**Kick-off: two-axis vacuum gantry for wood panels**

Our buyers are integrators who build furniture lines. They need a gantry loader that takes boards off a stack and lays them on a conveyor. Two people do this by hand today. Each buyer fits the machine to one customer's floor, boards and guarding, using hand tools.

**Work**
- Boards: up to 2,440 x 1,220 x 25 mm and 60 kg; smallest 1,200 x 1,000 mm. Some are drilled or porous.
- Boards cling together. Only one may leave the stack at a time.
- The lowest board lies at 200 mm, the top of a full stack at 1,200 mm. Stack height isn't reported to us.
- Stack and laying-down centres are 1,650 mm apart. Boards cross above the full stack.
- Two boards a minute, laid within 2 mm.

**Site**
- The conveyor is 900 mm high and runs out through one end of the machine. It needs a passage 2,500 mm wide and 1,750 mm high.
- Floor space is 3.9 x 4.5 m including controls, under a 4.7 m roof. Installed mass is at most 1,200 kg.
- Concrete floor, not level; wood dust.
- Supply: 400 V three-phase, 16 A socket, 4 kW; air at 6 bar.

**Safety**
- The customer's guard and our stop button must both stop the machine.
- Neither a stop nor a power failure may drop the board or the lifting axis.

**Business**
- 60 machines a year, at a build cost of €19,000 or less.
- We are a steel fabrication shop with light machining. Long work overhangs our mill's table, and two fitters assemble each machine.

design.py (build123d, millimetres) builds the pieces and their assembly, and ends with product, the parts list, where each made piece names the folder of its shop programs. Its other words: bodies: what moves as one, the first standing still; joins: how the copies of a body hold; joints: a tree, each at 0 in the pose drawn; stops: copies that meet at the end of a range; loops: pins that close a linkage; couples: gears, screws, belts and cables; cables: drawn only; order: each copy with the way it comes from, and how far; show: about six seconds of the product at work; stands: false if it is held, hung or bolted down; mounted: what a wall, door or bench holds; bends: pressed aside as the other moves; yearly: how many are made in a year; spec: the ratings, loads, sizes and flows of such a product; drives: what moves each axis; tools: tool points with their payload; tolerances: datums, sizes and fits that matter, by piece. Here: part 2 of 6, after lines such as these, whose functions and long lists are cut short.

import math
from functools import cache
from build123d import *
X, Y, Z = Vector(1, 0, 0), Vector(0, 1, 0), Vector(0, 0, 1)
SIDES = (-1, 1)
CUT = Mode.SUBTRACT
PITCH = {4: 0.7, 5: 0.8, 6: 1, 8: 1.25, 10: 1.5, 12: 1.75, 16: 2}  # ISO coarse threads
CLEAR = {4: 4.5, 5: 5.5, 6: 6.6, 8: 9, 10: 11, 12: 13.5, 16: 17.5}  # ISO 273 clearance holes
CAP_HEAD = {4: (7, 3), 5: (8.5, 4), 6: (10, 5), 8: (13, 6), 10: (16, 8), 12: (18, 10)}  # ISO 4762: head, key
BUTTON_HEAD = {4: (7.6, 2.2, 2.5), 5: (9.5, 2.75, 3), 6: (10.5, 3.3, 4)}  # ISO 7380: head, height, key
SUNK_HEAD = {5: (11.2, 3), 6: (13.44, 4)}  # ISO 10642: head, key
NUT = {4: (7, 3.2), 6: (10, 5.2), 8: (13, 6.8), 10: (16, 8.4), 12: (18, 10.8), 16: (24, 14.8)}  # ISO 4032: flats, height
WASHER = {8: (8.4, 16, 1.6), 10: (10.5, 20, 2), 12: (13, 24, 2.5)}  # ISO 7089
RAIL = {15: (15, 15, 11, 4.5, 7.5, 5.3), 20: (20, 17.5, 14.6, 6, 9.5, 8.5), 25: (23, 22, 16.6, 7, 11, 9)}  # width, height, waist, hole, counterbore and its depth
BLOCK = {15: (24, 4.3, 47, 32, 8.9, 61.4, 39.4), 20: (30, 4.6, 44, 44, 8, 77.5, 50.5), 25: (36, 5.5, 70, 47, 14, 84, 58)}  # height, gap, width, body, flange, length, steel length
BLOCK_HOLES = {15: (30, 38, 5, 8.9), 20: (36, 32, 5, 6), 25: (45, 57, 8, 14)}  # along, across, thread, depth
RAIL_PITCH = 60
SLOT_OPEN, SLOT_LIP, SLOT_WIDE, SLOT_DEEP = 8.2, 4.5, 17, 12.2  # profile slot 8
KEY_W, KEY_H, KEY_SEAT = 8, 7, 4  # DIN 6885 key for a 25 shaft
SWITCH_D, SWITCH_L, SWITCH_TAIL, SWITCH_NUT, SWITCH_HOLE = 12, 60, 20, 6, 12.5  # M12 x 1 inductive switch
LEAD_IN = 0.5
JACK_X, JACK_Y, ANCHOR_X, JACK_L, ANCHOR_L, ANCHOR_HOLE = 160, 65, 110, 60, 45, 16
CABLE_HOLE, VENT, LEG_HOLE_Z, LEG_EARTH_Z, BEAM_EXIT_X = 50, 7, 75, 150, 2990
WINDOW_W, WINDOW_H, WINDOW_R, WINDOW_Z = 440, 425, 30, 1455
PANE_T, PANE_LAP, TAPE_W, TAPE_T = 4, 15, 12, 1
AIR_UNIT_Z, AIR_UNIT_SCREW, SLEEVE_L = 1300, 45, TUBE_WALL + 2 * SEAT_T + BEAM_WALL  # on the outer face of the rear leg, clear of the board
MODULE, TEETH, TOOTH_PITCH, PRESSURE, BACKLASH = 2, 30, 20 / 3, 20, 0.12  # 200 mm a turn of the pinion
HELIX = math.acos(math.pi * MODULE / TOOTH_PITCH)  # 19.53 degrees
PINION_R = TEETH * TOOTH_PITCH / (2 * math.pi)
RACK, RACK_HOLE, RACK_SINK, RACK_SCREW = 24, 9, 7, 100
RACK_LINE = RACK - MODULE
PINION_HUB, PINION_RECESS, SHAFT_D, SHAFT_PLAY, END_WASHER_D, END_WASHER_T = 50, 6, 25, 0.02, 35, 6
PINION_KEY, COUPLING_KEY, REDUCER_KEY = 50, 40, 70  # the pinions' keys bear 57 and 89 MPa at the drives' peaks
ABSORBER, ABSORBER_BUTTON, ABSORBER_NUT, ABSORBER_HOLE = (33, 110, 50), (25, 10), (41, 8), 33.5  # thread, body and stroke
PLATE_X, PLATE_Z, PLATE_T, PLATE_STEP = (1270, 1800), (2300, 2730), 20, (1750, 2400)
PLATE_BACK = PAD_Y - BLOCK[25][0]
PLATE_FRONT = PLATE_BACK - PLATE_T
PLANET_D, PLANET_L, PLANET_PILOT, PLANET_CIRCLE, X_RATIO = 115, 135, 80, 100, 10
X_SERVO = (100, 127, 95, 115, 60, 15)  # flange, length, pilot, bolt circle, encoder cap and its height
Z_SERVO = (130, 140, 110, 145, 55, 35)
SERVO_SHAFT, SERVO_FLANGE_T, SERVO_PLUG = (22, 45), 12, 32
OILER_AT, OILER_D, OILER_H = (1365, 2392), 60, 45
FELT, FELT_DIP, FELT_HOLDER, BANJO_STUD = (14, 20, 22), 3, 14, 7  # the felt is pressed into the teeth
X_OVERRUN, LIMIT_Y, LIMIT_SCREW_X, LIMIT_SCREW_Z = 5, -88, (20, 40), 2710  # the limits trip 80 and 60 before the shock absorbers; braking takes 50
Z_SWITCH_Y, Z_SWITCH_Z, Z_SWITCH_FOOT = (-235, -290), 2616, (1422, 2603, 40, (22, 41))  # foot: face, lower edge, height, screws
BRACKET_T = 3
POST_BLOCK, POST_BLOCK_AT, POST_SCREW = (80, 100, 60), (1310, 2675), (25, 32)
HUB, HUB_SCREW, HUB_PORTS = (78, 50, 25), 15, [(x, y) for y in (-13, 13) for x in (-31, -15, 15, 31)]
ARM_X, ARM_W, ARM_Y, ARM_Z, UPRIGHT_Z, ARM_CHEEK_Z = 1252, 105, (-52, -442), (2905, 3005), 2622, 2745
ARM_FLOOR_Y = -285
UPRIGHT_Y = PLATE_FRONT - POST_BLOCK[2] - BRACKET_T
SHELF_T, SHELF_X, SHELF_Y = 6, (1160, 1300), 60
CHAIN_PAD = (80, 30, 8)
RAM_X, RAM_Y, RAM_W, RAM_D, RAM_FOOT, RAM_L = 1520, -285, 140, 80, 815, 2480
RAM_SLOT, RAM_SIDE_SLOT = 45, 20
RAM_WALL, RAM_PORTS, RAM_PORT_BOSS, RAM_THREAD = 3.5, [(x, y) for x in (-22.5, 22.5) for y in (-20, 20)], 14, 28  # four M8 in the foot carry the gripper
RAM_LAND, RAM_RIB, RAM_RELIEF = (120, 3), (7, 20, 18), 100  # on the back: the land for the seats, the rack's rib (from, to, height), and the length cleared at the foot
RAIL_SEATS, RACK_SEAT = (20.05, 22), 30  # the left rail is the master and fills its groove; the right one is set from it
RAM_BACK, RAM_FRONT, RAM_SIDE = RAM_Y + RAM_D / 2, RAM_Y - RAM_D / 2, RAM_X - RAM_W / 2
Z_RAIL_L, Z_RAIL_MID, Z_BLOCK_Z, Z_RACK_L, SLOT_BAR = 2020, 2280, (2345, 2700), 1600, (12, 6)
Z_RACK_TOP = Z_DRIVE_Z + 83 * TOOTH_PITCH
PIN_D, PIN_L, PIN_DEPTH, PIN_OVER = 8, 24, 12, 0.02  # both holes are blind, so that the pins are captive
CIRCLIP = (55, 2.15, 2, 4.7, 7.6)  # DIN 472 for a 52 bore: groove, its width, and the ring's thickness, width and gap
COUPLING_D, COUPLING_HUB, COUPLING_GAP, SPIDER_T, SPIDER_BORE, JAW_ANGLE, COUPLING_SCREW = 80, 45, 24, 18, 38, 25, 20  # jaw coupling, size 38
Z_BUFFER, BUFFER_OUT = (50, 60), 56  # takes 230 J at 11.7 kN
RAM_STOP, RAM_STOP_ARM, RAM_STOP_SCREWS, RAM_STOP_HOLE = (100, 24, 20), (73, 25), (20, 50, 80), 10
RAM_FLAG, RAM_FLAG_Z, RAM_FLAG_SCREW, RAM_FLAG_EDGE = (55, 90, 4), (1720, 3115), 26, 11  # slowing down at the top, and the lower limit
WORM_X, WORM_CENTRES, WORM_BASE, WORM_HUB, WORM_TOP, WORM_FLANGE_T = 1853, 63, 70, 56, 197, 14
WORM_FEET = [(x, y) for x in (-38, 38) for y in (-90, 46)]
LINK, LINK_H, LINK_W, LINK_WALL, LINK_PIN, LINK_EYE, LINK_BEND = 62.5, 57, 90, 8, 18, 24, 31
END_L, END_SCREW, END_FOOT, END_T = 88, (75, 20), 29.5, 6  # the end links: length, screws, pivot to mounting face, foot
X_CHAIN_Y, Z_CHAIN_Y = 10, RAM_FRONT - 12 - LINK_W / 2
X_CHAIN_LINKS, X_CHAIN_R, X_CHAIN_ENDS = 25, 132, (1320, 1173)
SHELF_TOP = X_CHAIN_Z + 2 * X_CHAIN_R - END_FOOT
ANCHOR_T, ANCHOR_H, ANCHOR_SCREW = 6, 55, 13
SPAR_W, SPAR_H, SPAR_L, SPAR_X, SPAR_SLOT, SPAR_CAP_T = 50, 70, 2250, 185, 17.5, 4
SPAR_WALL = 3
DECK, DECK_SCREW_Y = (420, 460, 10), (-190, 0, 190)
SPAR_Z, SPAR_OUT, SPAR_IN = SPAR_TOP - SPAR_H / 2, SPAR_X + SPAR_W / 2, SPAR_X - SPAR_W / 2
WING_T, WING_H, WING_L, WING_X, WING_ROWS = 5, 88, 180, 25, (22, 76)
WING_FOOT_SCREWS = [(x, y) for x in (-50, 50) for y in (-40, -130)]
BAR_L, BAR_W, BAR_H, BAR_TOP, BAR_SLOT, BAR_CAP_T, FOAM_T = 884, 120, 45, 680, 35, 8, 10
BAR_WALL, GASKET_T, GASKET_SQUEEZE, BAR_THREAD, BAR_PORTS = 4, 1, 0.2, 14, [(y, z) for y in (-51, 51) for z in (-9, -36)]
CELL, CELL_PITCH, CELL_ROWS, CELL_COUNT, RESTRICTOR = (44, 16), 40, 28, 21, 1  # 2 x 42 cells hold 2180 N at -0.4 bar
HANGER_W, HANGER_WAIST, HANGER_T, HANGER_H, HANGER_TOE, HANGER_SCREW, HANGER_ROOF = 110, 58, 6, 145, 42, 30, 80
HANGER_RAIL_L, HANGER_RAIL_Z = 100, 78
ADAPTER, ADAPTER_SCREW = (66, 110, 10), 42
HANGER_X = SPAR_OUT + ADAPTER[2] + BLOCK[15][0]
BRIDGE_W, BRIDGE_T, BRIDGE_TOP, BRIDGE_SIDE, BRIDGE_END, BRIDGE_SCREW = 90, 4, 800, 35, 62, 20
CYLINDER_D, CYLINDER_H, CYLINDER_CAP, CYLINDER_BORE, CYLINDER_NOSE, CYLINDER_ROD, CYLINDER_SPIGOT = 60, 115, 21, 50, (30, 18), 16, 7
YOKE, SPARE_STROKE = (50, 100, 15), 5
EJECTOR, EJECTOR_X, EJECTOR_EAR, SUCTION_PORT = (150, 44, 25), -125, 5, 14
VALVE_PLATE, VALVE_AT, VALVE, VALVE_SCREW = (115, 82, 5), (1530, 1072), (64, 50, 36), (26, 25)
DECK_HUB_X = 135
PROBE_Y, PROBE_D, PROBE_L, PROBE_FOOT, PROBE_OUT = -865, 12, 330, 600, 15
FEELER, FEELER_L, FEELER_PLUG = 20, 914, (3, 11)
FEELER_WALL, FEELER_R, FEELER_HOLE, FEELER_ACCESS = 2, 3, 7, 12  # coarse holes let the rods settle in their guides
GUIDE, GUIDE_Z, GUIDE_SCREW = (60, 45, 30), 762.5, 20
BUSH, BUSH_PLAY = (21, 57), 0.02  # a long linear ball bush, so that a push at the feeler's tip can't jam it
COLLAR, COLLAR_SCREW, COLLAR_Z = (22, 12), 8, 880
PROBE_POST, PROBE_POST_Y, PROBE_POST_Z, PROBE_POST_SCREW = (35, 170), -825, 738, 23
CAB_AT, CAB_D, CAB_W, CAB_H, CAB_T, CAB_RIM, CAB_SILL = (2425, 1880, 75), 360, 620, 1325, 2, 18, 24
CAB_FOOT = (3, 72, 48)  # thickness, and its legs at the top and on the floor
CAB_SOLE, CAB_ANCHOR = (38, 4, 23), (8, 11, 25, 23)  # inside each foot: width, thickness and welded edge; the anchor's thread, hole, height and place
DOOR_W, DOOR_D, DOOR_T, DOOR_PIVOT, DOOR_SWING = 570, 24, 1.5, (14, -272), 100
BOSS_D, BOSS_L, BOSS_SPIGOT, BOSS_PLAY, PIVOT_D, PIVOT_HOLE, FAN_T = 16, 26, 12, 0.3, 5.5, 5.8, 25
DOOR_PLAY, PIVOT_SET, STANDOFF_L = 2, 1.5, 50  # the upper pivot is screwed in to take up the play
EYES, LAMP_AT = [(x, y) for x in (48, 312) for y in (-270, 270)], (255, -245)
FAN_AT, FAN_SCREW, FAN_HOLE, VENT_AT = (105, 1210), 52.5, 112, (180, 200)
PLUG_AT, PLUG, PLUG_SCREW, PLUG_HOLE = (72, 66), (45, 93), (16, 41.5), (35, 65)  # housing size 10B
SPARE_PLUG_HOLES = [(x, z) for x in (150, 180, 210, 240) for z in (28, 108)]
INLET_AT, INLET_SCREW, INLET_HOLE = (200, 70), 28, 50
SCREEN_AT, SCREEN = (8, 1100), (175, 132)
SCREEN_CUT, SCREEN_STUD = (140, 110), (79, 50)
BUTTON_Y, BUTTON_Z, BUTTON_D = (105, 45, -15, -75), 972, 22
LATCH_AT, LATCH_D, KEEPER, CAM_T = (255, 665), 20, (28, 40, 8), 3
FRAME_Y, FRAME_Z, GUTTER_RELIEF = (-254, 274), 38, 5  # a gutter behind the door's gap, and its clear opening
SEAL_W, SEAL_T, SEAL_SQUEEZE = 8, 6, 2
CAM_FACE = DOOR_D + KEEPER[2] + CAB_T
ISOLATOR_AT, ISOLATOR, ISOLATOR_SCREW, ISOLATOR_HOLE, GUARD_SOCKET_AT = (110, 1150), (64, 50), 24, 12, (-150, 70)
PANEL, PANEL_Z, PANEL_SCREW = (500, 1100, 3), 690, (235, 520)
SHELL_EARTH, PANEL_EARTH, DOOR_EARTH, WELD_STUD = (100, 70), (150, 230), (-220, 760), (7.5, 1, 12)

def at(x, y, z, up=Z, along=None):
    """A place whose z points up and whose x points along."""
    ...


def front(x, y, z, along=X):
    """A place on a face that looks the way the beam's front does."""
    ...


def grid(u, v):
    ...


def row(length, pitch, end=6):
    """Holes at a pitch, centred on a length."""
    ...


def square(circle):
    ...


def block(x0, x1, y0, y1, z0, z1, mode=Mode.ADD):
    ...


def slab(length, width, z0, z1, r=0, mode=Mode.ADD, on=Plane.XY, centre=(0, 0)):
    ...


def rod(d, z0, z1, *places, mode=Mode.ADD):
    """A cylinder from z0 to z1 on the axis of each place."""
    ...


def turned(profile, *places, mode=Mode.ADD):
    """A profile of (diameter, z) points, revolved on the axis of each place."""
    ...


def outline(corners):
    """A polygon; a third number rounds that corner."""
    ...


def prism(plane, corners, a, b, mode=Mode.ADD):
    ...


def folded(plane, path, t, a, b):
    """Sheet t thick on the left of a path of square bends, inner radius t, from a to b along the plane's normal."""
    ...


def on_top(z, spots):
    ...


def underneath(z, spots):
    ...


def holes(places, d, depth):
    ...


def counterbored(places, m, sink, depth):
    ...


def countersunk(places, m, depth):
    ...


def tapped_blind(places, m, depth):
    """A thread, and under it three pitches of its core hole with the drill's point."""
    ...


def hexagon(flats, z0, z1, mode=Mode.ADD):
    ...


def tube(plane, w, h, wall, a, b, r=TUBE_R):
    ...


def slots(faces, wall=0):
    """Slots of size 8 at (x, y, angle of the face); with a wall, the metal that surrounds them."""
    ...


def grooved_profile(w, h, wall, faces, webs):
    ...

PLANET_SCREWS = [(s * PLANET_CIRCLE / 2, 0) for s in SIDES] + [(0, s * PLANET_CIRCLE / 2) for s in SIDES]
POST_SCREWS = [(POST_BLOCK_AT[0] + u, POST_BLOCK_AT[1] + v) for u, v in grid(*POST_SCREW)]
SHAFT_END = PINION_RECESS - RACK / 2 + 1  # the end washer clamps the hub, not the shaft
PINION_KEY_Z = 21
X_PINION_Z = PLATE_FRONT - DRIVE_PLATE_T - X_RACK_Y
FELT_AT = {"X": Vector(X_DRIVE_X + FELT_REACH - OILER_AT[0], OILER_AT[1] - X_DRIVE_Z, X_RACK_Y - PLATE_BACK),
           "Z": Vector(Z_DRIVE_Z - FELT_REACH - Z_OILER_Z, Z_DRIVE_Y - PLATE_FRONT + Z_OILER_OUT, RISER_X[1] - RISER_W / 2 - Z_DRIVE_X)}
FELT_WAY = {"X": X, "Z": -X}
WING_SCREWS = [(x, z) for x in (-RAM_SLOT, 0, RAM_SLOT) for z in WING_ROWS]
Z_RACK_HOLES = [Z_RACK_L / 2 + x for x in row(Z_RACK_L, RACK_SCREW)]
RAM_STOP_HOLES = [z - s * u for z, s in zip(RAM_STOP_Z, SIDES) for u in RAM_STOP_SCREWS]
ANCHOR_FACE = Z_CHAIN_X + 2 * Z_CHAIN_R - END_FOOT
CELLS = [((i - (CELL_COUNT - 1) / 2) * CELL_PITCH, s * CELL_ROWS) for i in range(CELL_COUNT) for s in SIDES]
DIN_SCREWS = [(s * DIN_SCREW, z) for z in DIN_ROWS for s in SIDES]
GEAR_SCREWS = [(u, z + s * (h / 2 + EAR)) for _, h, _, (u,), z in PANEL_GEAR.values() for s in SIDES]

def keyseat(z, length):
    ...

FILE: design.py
def make_chain_bracket():
    """A cheek with two flanges: the upright and the end of the arm. Its origin is the upright's lower corner."""
    t, back, end = BRACKET_T, ARM_Y[0] - UPRIGHT_Y, ARM_Y[1] - UPRIGHT_Y
    lo, hi, cheek = ARM_Z[0] - UPRIGHT_Z, ARM_Z[1] - UPRIGHT_Z, ARM_CHEEK_Z - UPRIGHT_Z
    with BuildPart() as bracket:
        folded(Plane.XY, [(0, back), (0, end), (ARM_W, end)], t, lo, hi)
        folded(Plane.XY, [(0, POST_BLOCK[2]), (0, 0), (ARM_W, 0)], t, 0, lo - 4)
        prism(Plane.YZ, [(3 * t, cheek), (back, cheek, 25), (back, lo), (3 * t, lo)], 0, t)
        holes([front(x - ARM_X, 0, z - UPRIGHT_Z) for x, z in POST_SCREWS], CLEAR[6], t)
    return bracket.part


def make_chain_shelf():
    (x0, x1), inner = SHELF_X, ARM_X + BRACKET_T
    corners = [(x0, ARM_Y[0], 5), (inner, ARM_Y[0]), (inner, UPRIGHT_Y + 9), (ARM_X + ARM_W, UPRIGHT_Y + 9), (ARM_X + ARM_W, ARM_Y[0]), (x1, SHELF_Y), (x0, SHELF_Y, 5)]
    with BuildPart() as shelf:
        prism(Plane.XY, [(x - ARM_X, y - X_CHAIN_Y, *r) for x, y, *r in corners], 0, SHELF_T)
        holes([at(X_CHAIN_ENDS[1] + END_SCREW[0] - ARM_X, s * END_SCREW[1], SHELF_T) for s in SIDES], 6, SHELF_T)
    return shelf.part


def make_arm_wall():
    """It stands on the arm's floor and on the shelf; x runs back from the arm's end."""
    t, start = BRACKET_T, ARM_Y[1] + BRACKET_T
    length, step, h, low = ARM_Y[0] - start - 50, UPRIGHT_Y - start, ARM_Z[1] - SHELF_TOP, ARM_Z[0] + t - SHELF_TOP
    with BuildPart() as wall:
        prism(Plane.XY, [(0, low), (step, low), (step, 0), (length, 0), (length, h), (0, h)], 0, t)
        for s in SIDES:  # notches for the key, to the chain's screws
            slab(12, 40, 0, t, 5, CUT, centre=(Z_CHAIN_Y + s * END_SCREW[1] - start, h))
    return wall.part


def make_arm_floor():
    t = BRACKET_T
    w, length = ARM_W - t, ARM_FLOOR_Y - ARM_Y[1] - t
    with BuildPart() as floor:
        prism(Plane.XY, [(0, 0, t + 1), (w, 0), (w, length), (0, length)], 0, t)
    return floor.part


def make_chain_pad():
    w, h, t = CHAIN_PAD
    with BuildPart() as pad:
        slab(w, h, 0, t, 2)
        holes([at(s * END_SCREW[1], 5, t) for s in SIDES], 6, t)
    return pad.part


def make_limit_bracket():
    t, drop = BRACKET_T, PLATE_Z[1] - LIMIT_SCREW_Z
    with BuildPart() as bracket:
        folded(Plane.YZ, [(LIMIT_Y - PLATE_BACK + 16, 0), (0, 0), (0, -drop - 10)], t, -16, LIMIT_SCREW_X[1] + 10)
        holes([at(0, LIMIT_Y - PLATE_BACK, 0)], SWITCH_HOLE, t)
        holes([front(x, 0, -drop) for x in LIMIT_SCREW_X], CLEAR[6], t)
    return bracket.part


def make_z_switch_bracket():
    t, (_, low, h, screws) = BRACKET_T, Z_SWITCH_FOOT
    with BuildPart() as bracket:
        folded(Plane.XY, [(0, Z_SWITCH_Y[1] - PLATE_FRONT - 15), (0, 0), (-52, 0)], t, 0, h)
        holes([at(0, y - PLATE_FRONT, Z_SWITCH_Z - low, X) for y in Z_SWITCH_Y], SWITCH_HOLE, t)
        holes([at(-x, 0, h / 2, Y) for x in screws], CLEAR[6], t)
    return bracket.part


# ======== Ram ========

def ram_section():
    """As extruded: slots all round, four screw ports in the webs, and on the back a land and a rib, with stock on its face."""
    faces = [(x, s * RAM_D / 2, 90 - 90 * s) for x in (-RAM_SLOT, 0, RAM_SLOT) for s in SIDES] + [(s * RAM_W / 2, y, -90 * s) for y in (-RAM_SIDE_SLOT, RAM_SIDE_SLOT) for s in SIDES]
    back, (x0, x1, h) = RAM_D / 2, RAM_RIB
    with BuildSketch() as section:
        add(grooved_profile(RAM_W, RAM_D, RAM_WALL, faces, [(s * RAM_SLOT / 2, 0, RAM_WALL, RAM_D) for s in SIDES]))
        with Locations((0, back + RAM_LAND[1] / 2)):
            Rectangle(*RAM_LAND)
        with Locations(*[(x, back + RAM_LAND[1] / 2) for x in (-RAM_SLOT, 0, RAM_SLOT)]):
            Rectangle(SLOT_OPEN, RAM_LAND[1], mode=CUT)
        with Locations(((x0 - 0.5 + x1) / 2, back + h / 2)):
            Rectangle(x1 - x0 + 0.5, h)
        with Locations(*RAM_PORTS):
            Circle(RAM_PORT_BOSS / 2)
            Circle(round(8 - PITCH[8] + 0.01, 1) / 2, mode=CUT)
    return section.sketch


def make_ram():
    """The seats of both rails and of the rack are milled in one set-up."""
    back, (x0, x1, h) = RAM_D / 2, RAM_RIB
    with BuildPart() as ram:
        extrude(ram_section(), RAM_L, dir=Z)
        for s, w in zip(SIDES, RAIL_SEATS):
            block(s * RAM_SLOT - w / 2, s * RAM_SLOT + w / 2, back, back + h, 0, RAM_L, CUT)
        block(x0 - RACK_SEAT, x0, back, back + h, 0, RAM_L, CUT)
        block(-RAM_W / 2, RAM_W / 2, back, back + h, 0, RAM_RELIEF, CUT)
        holes([at(x1, back + RACK_HOLE, Z_RACK_TOP - u - RAM_FOOT, X) for u in Z_RACK_HOLES], 6, x1 - x0)
        holes([at(x1, back + RAM_STOP_HOLE, z - RAM_FOOT, X) for z in RAM_STOP_HOLES], 8, x1 - x0)
        holes(underneath(0, RAM_PORTS), 8, RAM_THREAD)
    return ram.part


def make_slot_bar(length, spots, m):
    w, t = SLOT_BAR
    with BuildPart() as bar:
        slab(length, w, -t, 0)
        holes([at(x, 0, 0) for x in spots], m, t)
    return bar.part


def make_ram_stop():
    """A heel that is bolted to the ram's rib, and an arm for the buffer; x runs the way that the buffer points, y out from the ram."""
    (length, h, t), (reach, arm) = RAM_STOP, RAM_STOP_ARM
    with BuildPart() as stop:
        prism(Plane.XY, [(-arm, 0), (length, 0), (length, h, 3), (0, h, 6), (0, reach, 3), (-arm, reach, 3)], -t / 2, t / 2)
        holes([at(x, RAM_STOP_HOLE, t / 2) for x in RAM_STOP_SCREWS], CLEAR[8], t)
        holes([at(0, BUFFER_OUT, 0, X)], 8, arm)
    return stop.part


def make_ram_flag():
    w, h, t = RAM_FLAG
    with BuildPart() as flag:
        slab(h, w, 0, t, 4, centre=(0, w / 2 - RAM_FLAG_EDGE))
        holes([at(s * RAM_FLAG_SCREW, 0, t) for s in SIDES], CLEAR[6], t)
    return flag.part


def make_chain_anchor():
    t, reach = ANCHOR_T, Z_CHAIN_Y - RAM_FRONT
    with BuildPart() as anchor:
        folded(Plane.XY, [(0, reach - 40), (0, 0), (RAM_X - RAM_SLOT - ANCHOR_FACE - 14, 0)], t, -ANCHOR_H / 2, ANCHOR_H / 2)
        holes([at(0, reach + s * END_SCREW[1], 0, X) for s in SIDES], 6, t)
        holes([at(RAM_X - RAM_SLOT - ANCHOR_FACE, 0, s * ANCHOR_SCREW, Y) for s in SIDES], CLEAR[6], t)
    return anchor.part


def make_valve_plate():
    w, h, t = VALVE_PLATE
    with BuildPart() as plate:
        slab(w, h, 0, t, 3, centre=(RAM_SIDE + 3 + w / 2 - VALVE_AT[0], 0))
        holes([at(RAM_X - RAM_SLOT - VALVE_AT[0], s * VALVE_SCREW[1], t) for s in SIDES], CLEAR[6], t)
        holes([at(s * VALVE_SCREW[0], 0, t) for s in SIDES], 4, t)
    return plate.part


def make_bracket_back():
    with BuildPart() as back:
        slab(RAM_W, WING_H - WING_T, 0, WING_T, centre=(0, (WING_H + WING_T) / 2))
        holes(on_top(WING_T, WING_SCREWS), CLEAR[6], WING_T)
    return back.part


def make_bracket_base():
    w = RAM_W / 2
    with BuildPart() as base:
        prism(Plane.XY, [(-w, 0), (-w, 35 - WING_L), (35 - w, -WING_L), (w - 35, -WING_L), (w, 35 - WING_L), (w, 0)], 0, WING_T)
        holes(on_top(WING_T, WING_FOOT_SCREWS), CLEAR[8], WING_T)
    return base.part


def make_bracket_rib():
    length, h = WING_L - WING_T, WING_H - WING_T
    with BuildPart() as rib:
        prism(Plane.XY, [(0, 0), (length, 0), (length - 12, 24, 20), (85, 42, 150), (10, h, 15), (0, h)], -WING_T / 2, WING_T / 2)
    return rib.part


# ======== Gripper ========

def make_deck():
    length, width, t = DECK
    with BuildPart() as deck:
        slab(length, width, 0, t, 5)
        holes([at(s * SPAR_X, y, t) for s in SIDES for y in DECK_SCREW_Y], CLEAR[8], t)
        holes([at(s * x, s * (y - RAM_D / 2), t) for s in SIDES for x, y in WING_FOOT_SCREWS], 8, t)
        holes([at(DECK_HUB_X + s * HUB_SCREW, 0, t) for s in SIDES], 5, t)
        holes(on_top(t, RAM_PORTS), CLEAR[8], t)
    return deck.part


@cache
def spar_section():
    faces = [(0, s * SPAR_H / 2, 90 - 90 * s) for s in SIDES] + [(s * SPAR_W / 2, y, -90 * s) for y in (-SPAR_SLOT, SPAR_SLOT) for s in SIDES]
    return grooved_profile(SPAR_W, SPAR_H, SPAR_WALL, faces, [(x, y, 14, 12) for x, y in grid(SPAR_W / 2 - 9, SPAR_H / 2 - 8)])


def make_spar():
    with BuildPart() as spar:
        extrude(spar_section(), SPAR_L / 2, dir=Z, both=True)
    return spar.part


def make_block_adapter():
    h, w, t = ADAPTER
    with BuildPart() as adapter:
        slab(h, w, 0, t, 3)
        holes(on_top(t, grid(SPAR_SLOT, ADAPTER_SCREW)), CLEAR[6], t)
        countersunk(underneath(0, block_holes(15)), 5, t)
    return adapter.part


def make_hanger():
    t, w, waist = HANGER_T, HANGER_W / 2, HANGER_WAIST / 2
    with BuildPart() as hanger:
        folded(Plane.XZ, [(-HANGER_TOE, 0), (0, 0), (0, HANGER_H), (HANGER_ROOF, HANGER_H)], t, -w, w)
        fillet(hanger.edges().filter_by(Axis.Z).group_by(Axis.X)[0] + hanger.edges().filter_by(Axis.Z).group_by(Axis.X)[-1], 8)
        for s in SIDES:
            prism(Plane.YZ, [(s * w, 26), (s * waist, 68, 30), (s * waist, HANGER_H - 28, 12), (s * w, HANGER_H - 12)], -t, 0, CUT)
        holes([at(-HANGER_SCREW, s * BAR_SLOT, t) for s in SIDES], CLEAR[6], t)
        holes([at(HANGER_X - SPAR_X, s * BAR_SLOT, HANGER_H + t) for s in SIDES], 6, t)
        holes([at(0, 0, HANGER_RAIL_Z + z, X) for z in row(HANGER_RAIL_L, RAIL_PITCH)], 4, t)
    return hanger.part


def make_bridge():
    t, w, corner = BRIDGE_T, BRIDGE_W / 2, 2 * BRIDGE_T + 1
    with BuildPart() as bridge:
        folded(Plane.XZ, [(SPAR_IN, -BRIDGE_END), (SPAR_IN, 0), (-SPAR_IN, 0), (-SPAR_IN, -BRIDGE_END)], t, corner - w, w - corner)
        folded(Plane.YZ, [(w, -BRIDGE_SIDE), (w, 0), (-w, 0), (-w, -BRIDGE_SIDE)], t, corner - SPAR_IN, SPAR_IN - corner)
        holes([at(0, 0, 0)], CYLINDER_NOSE[0] + 0.5, t)
        holes([at(s * SPAR_IN, y, SPAR_Z - SPAR_SLOT - BRIDGE_TOP, X * s) for s in SIDES for y in (-BRIDGE_SCREW, BRIDGE_SCREW)], CLEAR[6], t)
    return bridge.part


def make_yoke():
    length, width, t = YOKE
    with BuildPart() as yoke:
        slab(length, width, 0, t, 5)
        holes([at(0, s * BAR_SLOT, t) for s in SIDES], CLEAR[6], t)
        holes([at(0, 0, t)], 12, t)
    return yoke.part


def bar_outline():
    w = BAR_W / 2
    return outline([(-w, -BAR_H, 1), (w, -BAR_H, 1), (w, 0, 6), (-w, 0, 6)])


def bar_section():
    """The vacuum chamber, two slots on top, a screw port in each corner and a groove along each side."""
    faces = [(s * BAR_SLOT, 0, 0) for s in SIDES]
    with BuildSketch() as chamber:
        with Locations((0, -BAR_H / 2)):
            Rectangle(BAR_W - 2 * BAR_WALL, BAR_H - 2 * BAR_WALL)
        add(slots(faces, 3), mode=CUT)
        with Locations(*BAR_PORTS):
            Rectangle(11, 11, mode=CUT)
    with BuildSketch() as section:
        add(bar_outline())
        add([*slots(faces), chamber.sketch], mode=CUT)
        with Locations(*BAR_PORTS):
            Circle((5 - PITCH[5]) / 2, mode=CUT)
        with Locations(*[(s * BAR_W / 2, -BAR_H / 2) for s in SIDES]):
            Rectangle(2, 4, mode=CUT)
    return section.sketch


def make_suction_bar():
    with BuildPart() as bar:
        extrude(Plane.YZ * bar_section(), BAR_L / 2, dir=X, both=True)
        holes([at(s * BAR_L / 2, y, z, X * s) for s in SIDES for y, z in BAR_PORTS], 5, BAR_THREAD)
        holes(underneath(-BAR_H, CELLS), RESTRICTOR, BAR_WALL)
        holes([at(EJECTOR_X, 0, 0)], SUCTION_PORT, BAR_WALL)
    return bar.part


def make_bar_cap():
    with BuildPart() as cap:
        extrude(bar_outline(), BAR_CAP_T, dir=Z)
        countersunk(on_top(BAR_CAP_T, BAR_PORTS), 5, BAR_CAP_T)
    return cap.part


def make_bar_gasket():
    with BuildPart() as gasket:
        extrude(bar_outline(), GASKET_T, dir=Z)
        holes(on_top(GASKET_T, BAR_PORTS), CLEAR[5], GASKET_T)
    return gasket.part


def make_foam_pad():
    with BuildPart() as pad:
        with BuildSketch():
            RectangleRounded(BAR_L + 2 * BAR_CAP_T, BAR_W - 2, 4)
            with Locations(*CELLS):
                SlotOverall(*CELL, rotation=90, mode=CUT)
        extrude(amount=FOAM_T)
    return pad.part


def make_probe_guide():
    w, h, t = GUIDE
    with BuildPart() as guide:
        slab(w, h, 0, t)
        holes([at(0, h / 2, PROBE_OUT, Y)], BUSH[0], h)
        holes([at(s * GUIDE_SCREW, SPAR_Z - SPAR_SLOT - GUIDE_Z, t) for s in SIDES], CLEAR[6], t)
    return guide.part


def make_probe_rod():
    d, c = PROBE_D, LEAD_IN
    with BuildPart() as probe:
        turned([(0, 0), (d - 2 * c, 0), (d, c), (d, PROBE_L - c), (d - 2 * c, PROBE_L), (0, PROBE_L)])
        tapped_blind([at(0, 0, 0, -Z)], 6, 13)
    return probe.part


def make_feeler():
    """A square tube; its screws go in through the lower wall."""
    rods = [(s * (SPAR_OUT + PROBE_OUT), 0) for s in SIDES]
    with BuildPart() as feeler:
        tube(Plane.YZ, FEELER, FEELER, FEELER_WALL, -FEELER_L / 2, FEELER_L / 2, FEELER_R)
        holes(on_top(FEELER / 2, rods), FEELER_HOLE, FEELER_WALL)
        holes(underneath(-FEELER / 2, rods), FEELER_ACCESS, FEELER_WALL)
    return feeler.part


def make_probe_post():
    t, (w, h) = BRACKET_T, PROBE_POST
    with BuildPart() as post:
        folded(Plane.XY, [(-w, 0), (0, 0), (0, w)], t, 0, h)
        holes([front(-PROBE_OUT - 3, 0, COLLAR_Z - PROBE_POST_Z)], SWITCH_HOLE, t)
        holes([at(0, PROBE_POST_SCREW, SPAR_Z + s * SPAR_SLOT - PROBE_POST_Z, X) for s in SIDES], CLEAR[6], t)
    return post.part


# ======== Cabinet ========

def around(spot, u, v):
    return [(spot[0] + a, spot[1] + b) for a, b in grid(u, v)]


def make_cabinet_shell():
    w, t = CAB_W / 2, CAB_T
    near = lambda spots: [at(x, -w, z, -Y) for x, z in spots]
    far = lambda spots: [at(x, w, z, Y) for x, z in spots]
    back = lambda spots: [at(CAB_D, y, z, X) for y, z in spots]
    with BuildPart() as shell:
        folded(Plane.XY, [(0, CAB_RIM - w), (0, -w), (CAB_D, -w), (CAB_D, w), (0, w), (0, w - CAB_RIM)], t, t, CAB_H - t)
        holes(near([FAN_AT]) + far([VENT_AT]), FAN_HOLE, t)
        holes(back([INLET_AT]), INLET_HOLE, t)
        holes(back([GUARD_SOCKET_AT]), BUTTON_D + 0.5, t)
        holes(far([ISOLATOR_AT]), ISOLATOR_HOLE, t)
        holes(back([*around((0, PANEL_Z), *PANEL_SCREW), SHELL_EARTH]), BOSS_SPIGOT, t)
        slab(*PLUG_HOLE, w - t, w, 3, CUT, Plane.XZ, PLUG_AT)
        holes(near(around(FAN_AT, FAN_SCREW, FAN_SCREW) + around(PLUG_AT, *PLUG_SCREW) + SPARE_PLUG_HOLES), CLEAR[4], t)
        holes(far(around(VENT_AT, FAN_SCREW, FAN_SCREW) + around(ISOLATOR_AT, ISOLATOR_SCREW, ISOLATOR_SCREW)) + back(around(INLET_AT, INLET_SCREW, INLET_SCREW)), CLEAR[4], t)
    return shell.part


def make_cabinet_end(roof):
    """Roof or floor, with the sill that frames the door."""
    w, t = CAB_W / 2, CAB_T
    with BuildPart() as end:
        folded(Plane.XZ, [(0, CAB_SILL), (0, 0), (CAB_D, 0)], t, CAB_RIM + 1 - w, w - CAB_RIM - 1)
        prism(Plane.XY, [(3 * t, -w), (CAB_D, -w, 2 * t), (CAB_D, w, 2 * t), (3 * t, w)], 0, t)
        holes([at(DOOR_PIVOT[0], DOOR_PIVOT[1] * (-1 if roof else 1), t)], BOSS_SPIGOT, t)
        if roof:
            holes(on_top(t, EYES), CLEAR[10], t)
            holes([at(LAMP_AT[0], -LAMP_AT[1], t)], CLEAR[16], t)
    return end.part


def make_cabinet_foot():
    (t, top, bottom), h = CAB_FOOT, CAB_AT[2]
    with BuildPart() as foot:
        folded(Plane.XY, [(0, top), (0, 0), (top, 0)], t, 0, h)
        taper = [(bottom, 0), (top, 0), (top, h)]
        prism(Plane.YZ, taper, 0, t, CUT)
        prism(Plane.XZ, taper, -t, 0, CUT)
        holes([at(0, bottom / 2 + t, 20, -X), at(bottom / 2 + t, 0, 20, -Y)], CLEAR[8], t)
    return foot.part


def make_cabinet_sole():
    """Its flanks slant, so that a key reaches the door's lower pivot."""
    (w, t, edge), (_, hole, _, place), corner = CAB_SOLE, CAB_ANCHOR, CAB_FOOT[0] + 1
    with BuildPart() as sole:
        prism(Plane.XY, [(0, 0, corner), (edge, 0), (w, place), (w, w, w - place - 1), (place, w), (0, edge)], 0, t)
        holes([at(place, place, t)], hole, t)
    return sole.part


def make_gutter(web, lip, length):
    """An angle round the cabinet's opening, along z: its web runs out to the wall, its lip stands against the door's seal."""
    t = CAB_T
    with BuildPart() as gutter:
        folded(Plane.XY, [(0, CAM_FACE - DOOR_T - SEAL_T + SEAL_SQUEEZE), (0, 0), (web, 0)], t, -lip / 2, lip / 2)
        block(GUTTER_RELIEF, web, 0, t, -length / 2, length / 2)
    return gutter.part


def make_jamb(side):
    return make_gutter(CAB_W / 2 - CAB_T - abs(FRAME_Y[side]), CAB_H - 2 * FRAME_Z, CAB_H - 2 * CAB_T)


def make_ledge():
    opening = FRAME_Y[1] - FRAME_Y[0]
    return make_gutter(FRAME_Z - CAB_T, opening + 2 * CAB_T, opening + 2 * GUTTER_RELIEF)


def make_weld_boss(pivot):
    """Its spigot stands in a hole of the sheet, and is welded there."""
    d, spigot, length = BOSS_D, BOSS_SPIGOT - BOSS_PLAY, BOSS_L if pivot else STANDOFF_L
    with BuildPart() as boss:
        turned([(0, -CAB_T), (spigot, -CAB_T), (spigot, 0), (d, 0), (d, length - LEAD_IN), (d - 2 * LEAD_IN, length), (0, length)])
        holes([at(0, 0, length)], 8, length + CAB_T) if pivot else tapped_blind([at(0, 0, length)], 6, 13)
    return boss.part


def make_latch_keeper():
    with BuildPart() as keeper:
        slab(KEEPER[0], KEEPER[1], 0, KEEPER[2])
    return keeper.part


def make_door():
    w, t, corner = DOOR_W / 2, DOOR_T, 2 * DOOR_T + 1
    lo, hi = CAB_T + BOSS_L, CAB_H - CAB_T - BOSS_L - DOOR_PLAY
    with BuildPart() as door:
        folded(Plane.XY, [(DOOR_D, w), (0, w), (0, -w), (DOOR_D, -w)], t, lo + corner, hi - corner)
        folded(Plane.XZ, [(DOOR_D, hi), (0, hi), (0, lo), (DOOR_D, lo)], t, corner - w, w - corner)
        slab(*SCREEN_CUT, 0, t, 1, CUT, Plane.YZ, SCREEN_AT)
        holes([at(0, y, BUTTON_Z, -X) for y in BUTTON_Y], BUTTON_D + 0.5, t)
        holes([at(0, *LATCH_AT, -X)], LATCH_D + 0.5, t)
        holes([at(*DOOR_PIVOT, lo, -Z), at(*DOOR_PIVOT, hi)], PIVOT_HOLE, t)
        holes([at(0, y, z, -X) for y, z in around(SCREEN_AT, *SCREEN_STUD)], CLEAR[4], t)
    return door.part


def make_mounting_panel():
    w, h, t = PANEL
    with BuildPart() as panel:
        slab(w, h, 0, t, 5)
        holes(on_top(t, [*grid(*PANEL_SCREW), (PANEL_EARTH[0], PANEL_EARTH[1] - PANEL_Z)]), CLEAR[6], t)
        holes(on_top(t, [(y, z - PANEL_Z) for y, z in DIN_SCREWS + GEAR_SCREWS]), 5, t)
    return panel.part


# ======== Bought parts ========

def shank(d, length, top=0):
    c = min(0.6, d * 0.12)
    return [(d, top), (d, c - length), (d - 2 * c, -length), (0, -length)]


@cache
def make_cap_screw(m, length):
    head, key = CAP_HEAD[m]
    with BuildPart() as screw:
        turned([(0, m), (head - 0.2 * m, m), (head, 0.9 * m), (head, 0), *shank(m, length)])
        hexagon(key, 0.45 * m, m, CUT)
    return screw.part


@cache
def make_button_screw(m, length):
    head, h, key = BUTTON_HEAD[m]
    with BuildPart() as screw:
        turned([(0, h), (0.5 * head, h), (0.85 * head, 0.5 * h), (head, 0.15 * h), (head, 0), *shank(m, length)])
        hexagon(key, 0.3 * h, h, CUT)
    return screw.part

@cache
def make_sunk_screw(m, length):
    head, key = SUNK_HEAD[m]
    with BuildPart() as screw:
        turned([(0, 0), (head, 0), *shank(m, length, (m - head) / 2)])
        hexagon(key, -0.44 * m, 0, CUT)
    return screw.part


def make_set_screw(m, length, key):
    with BuildPart() as screw:
        turned([(0, 0), *shank(m, length)])
        hexagon(key, -0.39 * length, 0, CUT)
    return screw.part


def make_jack_bolt():
    with BuildPart() as bolt:
        turned([(0, 0), *shank(12, JACK_L)])
        hexagon(NUT[12][0], 0, 7.5)
    return bolt.part


def make_anchor(m, hole, height, grip):
    """What stands above the concrete: the rod, the mortar that fills the foot's hole, the washer and the nut."""
    mortar, (_, d, t) = hole - 0.1, WASHER[m]
    with BuildPart() as anchor:
        turned([(0, 0), (mortar, 0), (mortar, grip), (d, grip), (d, grip + t), (m, grip + t), (m, height - 1), (m - 2, height), (0, height)])
        hexagon(NUT[m][0], grip + t, grip + t + NUT[m][1])
    return anchor.part


def make_weld_stud():
    d, h, length = WELD_STUD
    with BuildPart() as stud:
        turned([(0, 0), (d, 0), (d, h), (6, h), (6, length - 0.6), (4.8, length), (0, length)])
    return stud.part


def make_circlip():
    d, _, t, width, gap = CIRCLIP
    with BuildPart() as clip:
        rod(d, 0, t)
        rod(d - 1.6 * width, 0, t, Pos(0.2 * width, 0, 0), mode=CUT)  # the ring thins toward its lugs
        rod(5, 0, t, *[Pos(d / 2 - 4.7, s * (gap / 2 + 2.5), 0) for s in SIDES])
        holes([at(d / 2 - 4.7, s * (gap / 2 + 2.5), t) for s in SIDES], 2.5, t)
        block(0, d, -gap / 2, gap / 2, 0, t, CUT)
    return clip.part


def make_pivot_screw():
    with BuildPart() as screw:
        turned([(0, 0), (8, 0), (8, -BOSS_L), *shank(PIVOT_D, BOSS_L + 4, -BOSS_L)])
        hexagon(4, -5, 0, CUT)
    return screw.part


@cache
def make_nut(m, flats=0, height=0):
    flats, height = (flats, height) if flats else NUT[m]
    with BuildPart() as nut:
        hexagon(flats, 0, height)
        rod(m, 0, height, mode=CUT)
    return nut.part


@cache
def make_ring(bore, d, height):
    with BuildPart() as ring:
        turned([(bore, 0), (d, 0), (d, height), (bore, height)])
    return ring.part


def make_dowel(d, length):
    with BuildPart() as dowel:
        turned([(0, 0), (0.8 * d, 0), (d, d / 10), (d, length - d / 10), (0.8 * d, length), (0, length)])
    return dowel.part


def make_diamond_pin(d, length):
    """Round where it is pressed in; the other half is relieved along x and locates along y."""
    with BuildPart() as pin:
        add(make_dowel(d, length))
        rod(d + PIN_OVER, length / 2, length - d / 10)  # p6
        for s in SIDES:
            prism(Plane.XY, [(s * d / 8, d / 2), (s * 0.42 * d, 0), (s * d / 8, -d / 2), (s * d, -d / 2), (s * d, d / 2)], 0, length / 2, CUT)
    return pin.part


def make_key(length):
    with BuildPart() as key:
        with BuildSketch():
            SlotOverall(length, KEY_W)
        extrude(amount=KEY_H)
    return key.part


@cache
def make_slot_nut(m):
    with BuildPart() as nut:
        half = [(3.9, 1.2), (3.9, 0), (6.75, 0), (6.75, -4), (4.35, -6.4)]
        prism(Plane.YZ, [(-y, z) for y, z in half] + half[::-1], -8, 14)
        rod(m, -7, 2, mode=CUT)
    return nut.part


def rail_section(size, play=0):
    w, h, waist = RAIL[size][:3]
    w, n = w / 2 + play, waist / 2 + play
    half = [(w, -play), (w, h * 0.45), (n, h * 0.58), (n, h * 0.68), (w, h * 0.8), (w, h * 0.95 + play), (w - h * 0.05, h + play)]
    return half + [(-y, z) for y, z in half[::-1]]


def block_holes(size):
    return grid(BLOCK_HOLES[size][0] / 2, BLOCK_HOLES[size][1] / 2)


def make_rail(size, length):
    _, h, _, hole, head, sink = RAIL[size]
    screws = [at(x, 0, h) for x in row(length, RAIL_PITCH)]
    with BuildPart() as rail:
        prism(Plane.YZ, rail_section(size), -length / 2, length / 2)
        holes(screws, hole, h)
        holes(screws, head, sink)
    return rail.part


def make_guide_block(size):
    h, gap, w, body, flange, length, steel = BLOCK[size]
    with BuildPart() as guide:
        slab(steel, body, gap, h)
        slab(steel, w, h - flange, h)
        slab(length, body - 1, gap, h - 1.5)  # ball returns and wipers
        prism(Plane.YZ, rail_section(size, 0.1), -length, length, CUT)
        holes(on_top(h, block_holes(size)), *BLOCK_HOLES[size][2:])
    return guide.part


TRANSVERSE = math.atan(math.tan(math.radians(PRESSURE)) / math.cos(HELIX))


def make_rack(length, screws):
    """Helical rack, teeth up; it is screwed on from the side."""
    slant, tip, root = math.tan(HELIX), TOOTH_PITCH / 4 + MODULE * math.tan(TRANSVERSE), TOOTH_PITCH / 4 - 1.25 * MODULE * math.tan(TRANSVERSE)
    gap = [(-tip, RACK), (-root, RACK_LINE - 1.25 * MODULE), (root, RACK_LINE - 1.25 * MODULE), (tip, RACK)]
    teeth = [(k * TOOTH_PITCH + u - slant * RACK / 2, z) for k in range(-2, round(length / TOOTH_PITCH) + 3) for u, z in gap]
    with BuildPart() as rack:
        way = Vector(slant, -1, 0) * RACK
        extrude(Plane.XZ.offset(-RACK / 2) * outline([(teeth[0][0], 0), (teeth[-1][0], 0), *teeth[::-1]]), way.length, dir=way)
        block(0, length, -RACK, RACK, 0, RACK, Mode.INTERSECT)
        counterbored([at(x, RACK / 2, RACK_HOLE, Y) for x in screws], 6, RACK_SINK, RACK)
    return rack.part


def keyway(d, z0, z1):
    block(0, d / 2 + KEY_H - KEY_SEAT + 0.3, -KEY_W / 2, KEY_W / 2, z0, z1, CUT)


@cache
def make_pinion():
    base, twist = PINION_R * math.cos(TRANSVERSE), math.degrees(RACK * math.tan(HELIX) / PINION_R)
    involute = lambda r: math.tan(math.acos(min(base / r, 1))) - math.acos(min(base / r, 1))
    half = lambda r: (TOOTH_PITCH / 2 - BACKLASH) / (2 * PINION_R) + involute(PINION_R) - involute(r)
    radii = [PINION_R + MODULE * f for f in (-1.25, -0.7, -0.15, 0.4, 1)]
    flank = lambda k, s: [Vector(r, 0).rotate(Axis.Z, math.degrees(s * half(r)) + k * 360 / TEETH - twist / 2) for r in radii]
    with BuildSketch(Plane.XY.offset(-RACK / 2)) as section:
        with BuildLine():
            for k in range(TEETH):
                Spline(flank(k, -1))
                Line(flank(k, -1)[-1], flank(k, 1)[-1])
                Spline(flank(k, 1))
                Line(flank(k, 1)[0], flank(k + 1, -1)[0])
        make_face()
    with BuildPart() as pinion:
        add(Solid.extrude_linear_with_rotation(section.sketch.face(), (0, 0, -RACK / 2), (0, 0, RACK), twist))
        rod(45, RACK / 2, PINION_HUB - 2)
        rod(31, RACK / 2, PINION_HUB)
        rod(SHAFT_D, -RACK, PINION_HUB, mode=CUT)
        rod(END_WASHER_D + 1, -RACK, PINION_RECESS - RACK / 2, mode=CUT)
        keyway(SHAFT_D, -RACK, PINION_HUB)
    return pinion.part


def sectors(angle, start, count, z0, z1):
    """Jaws, or the spider's arms, round the coupling's axis."""
    with BuildPart(mode=Mode.PRIVATE) as sector:
        with BuildSketch(Plane.XZ):
            Polygon((SPIDER_BORE / 2 + 4, z0), (COUPLING_D / 2, z0), (COUPLING_D / 2, z1), (SPIDER_BORE / 2 + 4, z1), align=None)
        revolve(axis=Axis.Z, revolution_arc=angle)
    with PolarLocations(0, count, start - angle / 2):
        add(sector.part)


def make_coupling_hub():
    """Its back lies on z = 0; a set screw bears on the key."""
    with BuildPart() as hub:
        turned([(SHAFT_D, 0), (COUPLING_D - 2, 0), (COUPLING_D, 1), (COUPLING_D, COUPLING_HUB), (SHAFT_D, COUPLING_HUB)])
        sectors(JAW_ANGLE, 22.5, 4, COUPLING_HUB, COUPLING_HUB + (COUPLING_GAP + SPIDER_T) / 2)
        keyway(SHAFT_D, 0, COUPLING_HUB)
        rod(8, 0, COUPLING_D, at(0, 0, COUPLING_HUB / 2, X), mode=CUT)
    return hub.part


def make_spider():
    half = SPIDER_T / 2
    with BuildPart() as spider:
        turned([(SPIDER_BORE, -half), (SPIDER_BORE + 8, -half), (SPIDER_BORE + 8, half), (SPIDER_BORE, half)])
        sectors(45 - JAW_ANGLE, 0, 8, -half, half)
        rod(6, -COUPLING_GAP / 2, COUPLING_GAP / 2, *PolarLocations(0.4 * COUPLING_D, 8))  # pips keep the hubs apart
    return spider.part


def servo_plugs(size):
    """The mouths of the power and the encoder plug."""
    return [Vector(0, size[0] / 2 + SERVO_PLUG, size[1] - back) for back in (55, 18)]


def make_servo(size):
    flange, length, pilot, circle, cap, cap_h = size
    with BuildPart() as servo:
        slab(flange, flange, 0, SERVO_FLANGE_T, 5)
        slab(flange - 4, flange - 4, SERVO_FLANGE_T, length, 8)
        for x, y in square(circle):  # flutes over the flange screws
            slab(28, 28, SERVO_FLANGE_T, length, 9, CUT, centre=(x + math.copysign(5, x), y + math.copysign(5, y)))
        turned([(0, length), (cap, length), (cap, length + cap_h - 3), (cap - 6, length + cap_h), (0, length + cap_h)])
        turned([(18, length + cap_h), (28, length + cap_h), (28, length + cap_h - 1.5), (18, length + cap_h - 1.5)], mode=CUT)  # a groove in the end of the encoder's cap
        rod(pilot, -4, 0)
        for mouth, d in zip(servo_plugs(size), (28, 22)):
            rod(d, -SERVO_PLUG - 3, 0, at(*mouth, Y))
        holes(on_top(SERVO_FLANGE_T, square(circle)), CLEAR[8], SERVO_FLANGE_T)
        turned(rotor_profile(size, 0.1), mode=CUT)
    return servo.part


def rotor_profile(size, play=0):
    """Shaft, magnet core, and the stub that carries brake and encoder."""
    d, core, end = SERVO_SHAFT[0] + play, round(size[0] * 0.55) + 10 * play, size[1] - 40
    return [(0, -SERVO_SHAFT[1]), (d, -SERVO_SHAFT[1]), (d, 20 - play), (core, 20 - play), (core, end + play), (d, end + play), (d, size[1] + play), (0, size[1] + play)]


def make_rotor(size):
    with BuildPart() as rotor:
        turned(rotor_profile(size))
        block(0, SERVO_SHAFT[0] / 2 + KEY_H - KEY_SEAT, -KEY_W / 2, KEY_W / 2, 2 - SERVO_SHAFT[1], -10)
    return rotor.part


def motor_socket(face):
    rod(SERVO_SHAFT[0], face - SERVO_SHAFT[1], face, mode=CUT)
    keyway(SERVO_SHAFT[0], face - SERVO_SHAFT[1], face)


def planet_output(play=0):
    shoulder = X_PINION_Z + PINION_HUB
    return [(0, X_PINION_Z + SHAFT_END), (SHAFT_D - SHAFT_PLAY, X_PINION_Z + SHAFT_END), (SHAFT_D - SHAFT_PLAY, shoulder), (35 + play, shoulder),
            (35 + play, 20 - play), (85 + play, 20 - play), (85 + play, 45 + play), (0, 45 + play)]


def planet_input(play=0):
    return [(0, 45.5 - 5 * play), (20 + play, 45.5 - 5 * play), (20 + play, 75 - play), (50 + play, 75 - play), (50 + play, 85 + play), (40 + play, 85 + play), (40 + play, PLANET_L - 6 + 60 * play), (0, PLANET_L - 6 + 60 * play)]


def make_planetary():
    flange, _, pilot, circle = X_SERVO[:4]
    d = PLANET_D
    with BuildPart() as case:
        turned([(0, -4), (PLANET_PILOT - 0.04, -4), (PLANET_PILOT - 0.04, 0), (d, 0), (d, 22), (d - 6, 25), (d - 6, 32), (d - 2, 34), (d - 2, 46), (d - 16, 52), (d - 16, 62), (0, 62)])
        slab(flange, flange, 62, PLANET_L, 5)
        for x, y in grid(flange / 2, flange / 2):
            slab(36, 36, 62, 98, 8, CUT, centre=(x, y))
        rod(pilot + 0.04, PLANET_L - 5, PLANET_L, mode=CUT)
        turned(planet_output(0.1), mode=CUT)
        turned(planet_input(0.1), mode=CUT)
        holes(underneath(0, PLANET_SCREWS), 8, 16)
        holes(on_top(PLANET_L, square(circle)), 8, 16)
    return case.part


def make_planetary_output():
    with BuildPart() as shaft:
        turned(planet_output())
        keyseat(X_PINION_Z + PINION_KEY_Z + 2, PINION_KEY)
        holes([at(0, 0, X_PINION_Z + SHAFT_END, -Z)], 6, 16)
    return shaft.part


def make_planetary_input():
    with BuildPart() as sun:
        turned(planet_input())
        motor_socket(PLANET_L)
    return sun.part


def wheel_profile(play=0):
    return [(0, -WORM_HUB), (40 + play, -WORM_HUB), (40 + play, -14 - play), (100 + play, -14 - play), (100 + play, 14 + play), (40 + play, 14 + play), (40 + play, WORM_HUB), (0, WORM_HUB)]


def worm_profile(play=0):
    top = WORM_TOP - 6 + 60 * play
    return [(0, -55 - play), (25 + play, -55 - play), (25 + play, 70 - play), (50 + play, 70 - play), (50 + play, 84 + play), (38 + play, 84 + play), (38 + play, top), (0, top)]


def make_worm_reducer():
    """Size 63, the worm upright; the origin is the middle of the hollow output shaft, which lies along x."""
    flange, _, pilot, circle = Z_SERVO[:4]
    worm, nose, seat = Pos(0, -WORM_CENTRES, 0), -102, WORM_TOP - WORM_FLANGE_T
    with BuildPart() as case:
        prism(Plane.YZ, [(nose, -WORM_BASE), (62, -WORM_BASE), (62, 72, 45), (-25, 72), (-25, 92), (nose, 92)], -50, 50)
        for s in SIDES:  # the hollows between the mounting ribs
            block(s * 8, s * 42, nose, nose + 5, -50, 58, CUT)
        rod(95, -53, 53, at(0, 0, 0, X))
        turned([(0, 92), (78, 92), (78, 140), (88, 146), (122, seat), (0, seat)], worm)
        prism(Plane.YZ, [(-WORM_CENTRES, 72), (20, 72), (20, 76), (-WORM_CENTRES + 35, 112), (-WORM_CENTRES, 112)], -16, 16)  # the neck's shoulder
        for s in SIDES:  # the screws of the side covers, and the pads over the mounting ribs
            heads = [at(s * 50, y, z, X * s) for y in (-55, 35) for z in (-50, 55)]
            rod(13, 0, 3, *heads)
            rod(6, 0, 3, *heads, mode=CUT)
            block(s * 8, s * 50, nose - 3, nose, 58, 92)
        slab(flange, flange, seat, WORM_TOP, 5, centre=(0, -WORM_CENTRES))
        holes([worm * at(0, 0, WORM_TOP)], pilot + 0.04, 5)
        holes([worm * p for p in on_top(WORM_TOP, square(circle))], 8, WORM_FLANGE_T)
        holes(underneath(-WORM_BASE, WORM_FEET), 8, 16)
        holes([front(s * 35, nose - 3, 75) for s in SIDES], 9, 10)
        turned(wheel_profile(0.1), at(0, 0, 0, X), mode=CUT)
        turned(worm_profile(0.1), worm, mode=CUT)
    return case.part


def make_worm_wheel():
    with BuildPart() as wheel:
        turned(wheel_profile())
        rod(SHAFT_D, -WORM_HUB, WORM_HUB, mode=CUT)
        keyway(SHAFT_D, -WORM_HUB, WORM_HUB)
    return wheel.part


def make_worm():
    with BuildPart() as worm:
        turned(worm_profile())
        motor_socket(WORM_TOP)
    return worm.part


def make_shock_absorber():
    """Its body's front lies on z = 0, where the button lands at the end of the stroke."""
    (d, body, stroke), (button, t) = ABSORBER, ABSORBER_BUTTON
    with BuildPart() as absorber:
        rod(d, -body, 0)
        rod(10, 0, stroke)
        rod(button, stroke, stroke + t)
    return absorber.part


def make_buffer(d, height, m, stud):
    with BuildPart() as buffer:
        turned([(0, height), (d - 3, height), (d, height - 1.5), (d, 0), *shank(m, stud)])
    return buffer.part


def make_oiler():
    with BuildPart() as oiler:
        turned([(0, OILER_H), (20, OILER_H), (OILER_D - 14, OILER_H - 6), (OILER_D, OILER_H - 18), (OILER_D, 12), (OILER_D - 16, 7), (16, 7), (16, 0), *shank(10, 12)])
        hexagon(19, 0, 7)
    return oiler.part


def make_oil_pipe(axis):
    """Banjo fitting behind a lubricator's hole, a pipe, and the holder of the felt."""
    felt, (length, width, h) = FELT_AT[axis], FELT
    holder = felt + FELT_WAY[axis] * (length + FELT_HOLDER) / 2
    with BuildPart() as pipe:
        turned([(0, 16), (18, 16), (18, 0), *shank(10, BANJO_STUD)])
        hexagon(14, 16, 21)
        rod(6, 0, math.hypot(holder.X, holder.Y), at(0, 0, 10, Vector(holder.X, holder.Y), Z))
        slab(FELT_HOLDER, width, 6, felt.Z + h / 2, 1, centre=(holder.X, holder.Y))
    return pipe.part


def make_felt():
    with BuildPart() as felt:
        Box(*FELT)
    return felt.part


def make_switch():
    """The sensing face lies on z = 0."""
    with BuildPart() as switch:
        rod(SWITCH_D, 0, SWITCH_L)
        rod(9, SWITCH_L, SWITCH_L + SWITCH_TAIL)
    return switch.part


def make_hub():
    length, width, h = HUB
    with BuildPart() as hub:
        slab(length, width, 0, h, 5)
        rod(12, 0, 12, *on_top(h, HUB_PORTS))
        holes([at(0, s * HUB_SCREW, h) for s in SIDES], CLEAR[5], h)
    return hub.part


def make_window_tape():
    with BuildPart() as tape:
        slab(WINDOW_W + 2 * PANE_LAP, WINDOW_H + 2 * PANE_LAP, 0, TAPE_T, WINDOW_R)
        slab(WINDOW_W + 2 * (PANE_LAP - TAPE_W), WINDOW_H + 2 * (PANE_LAP - TAPE_W), 0, TAPE_T, WINDOW_R, CUT)
    return tape.part


def make_grommet(wall):
    d = CABLE_HOLE
    with BuildPart() as grommet:
        turned([(d - 5, 3), (d + 8, 3), (d + 8, 0), (d, 0), (d, -wall), (d + 5, -wall), (d, -wall - 3), (d - 5, -wall - 3)])
    return grommet.part


def make_air_unit():
    """Shut-off valve, filter, regulator with its gauge, and pressure switch, on a wall bracket."""
    with BuildPart() as unit:
        slab(2 * AIR_UNIT_SCREW + 16, 30, 0, 3, 3)
        block(-32, 32, -25, 25, 3, 60)
        turned([(0, 70), (40, 70), (44, 25), (50, 25), (50, -110), (30, -128), (0, -128)], at(0, 0, 32, Y))
        rod(42, 60, 72)
        rod(18, -55, 55, at(0, 0, 40, X))
        holes([at(s * AIR_UNIT_SCREW, 0, 3) for s in SIDES], CLEAR[6], 3)
    return unit.part


def link_plates(start, end, pins, eyes):
    """Side plates along x with +z toward the inside of the bend: pins at the start, eyes at the end."""
    h, outer = LINK_H / 2, LINK_W / 2
    inner, step, lean = outer - LINK_WALL, outer - LINK_WALL / 2, 8.5
    corners = [(start + 0.5 * pins, -h), (end - 0.5 * eyes, -h), (end - 0.5 * eyes, 0), (end - lean * eyes, h), (start + lean * pins, h), (start + 0.5 * pins, 0)]
    for s in SIDES:
        a, b = at(start, 0, 0, Y * s), at(end, 0, 0, Y * s)
        prism(Plane.XZ, corners, *sorted((-s * inner, -s * outer)))
        if pins:
            rod(2 * LINK_EYE, inner, step - 0.1, a)
            rod(2 * LINK_EYE + 0.8, step - 0.1, outer, a, mode=CUT)
            rod(LINK_PIN, inner, outer + 0.1, a)
            rod(8, step, outer + 0.1, a, mode=CUT)
        if eyes:
            rod(2 * LINK_EYE, step + 0.1, outer, b)
            rod(2 * LINK_EYE + 0.8, inner, step + 0.1, b, mode=CUT)
            rod(LINK_PIN + 0.2, step, outer, b, mode=CUT)


@cache
def make_chain_link():
    inner = LINK_W / 2 - LINK_WALL
    with BuildPart() as link:
        link_plates(0, LINK, True, True)
        for s in SIDES:
            block(LINK / 2 - 13, LINK / 2 + 13, -inner, inner, s * 17.5, s * 22.5)
    return link.part
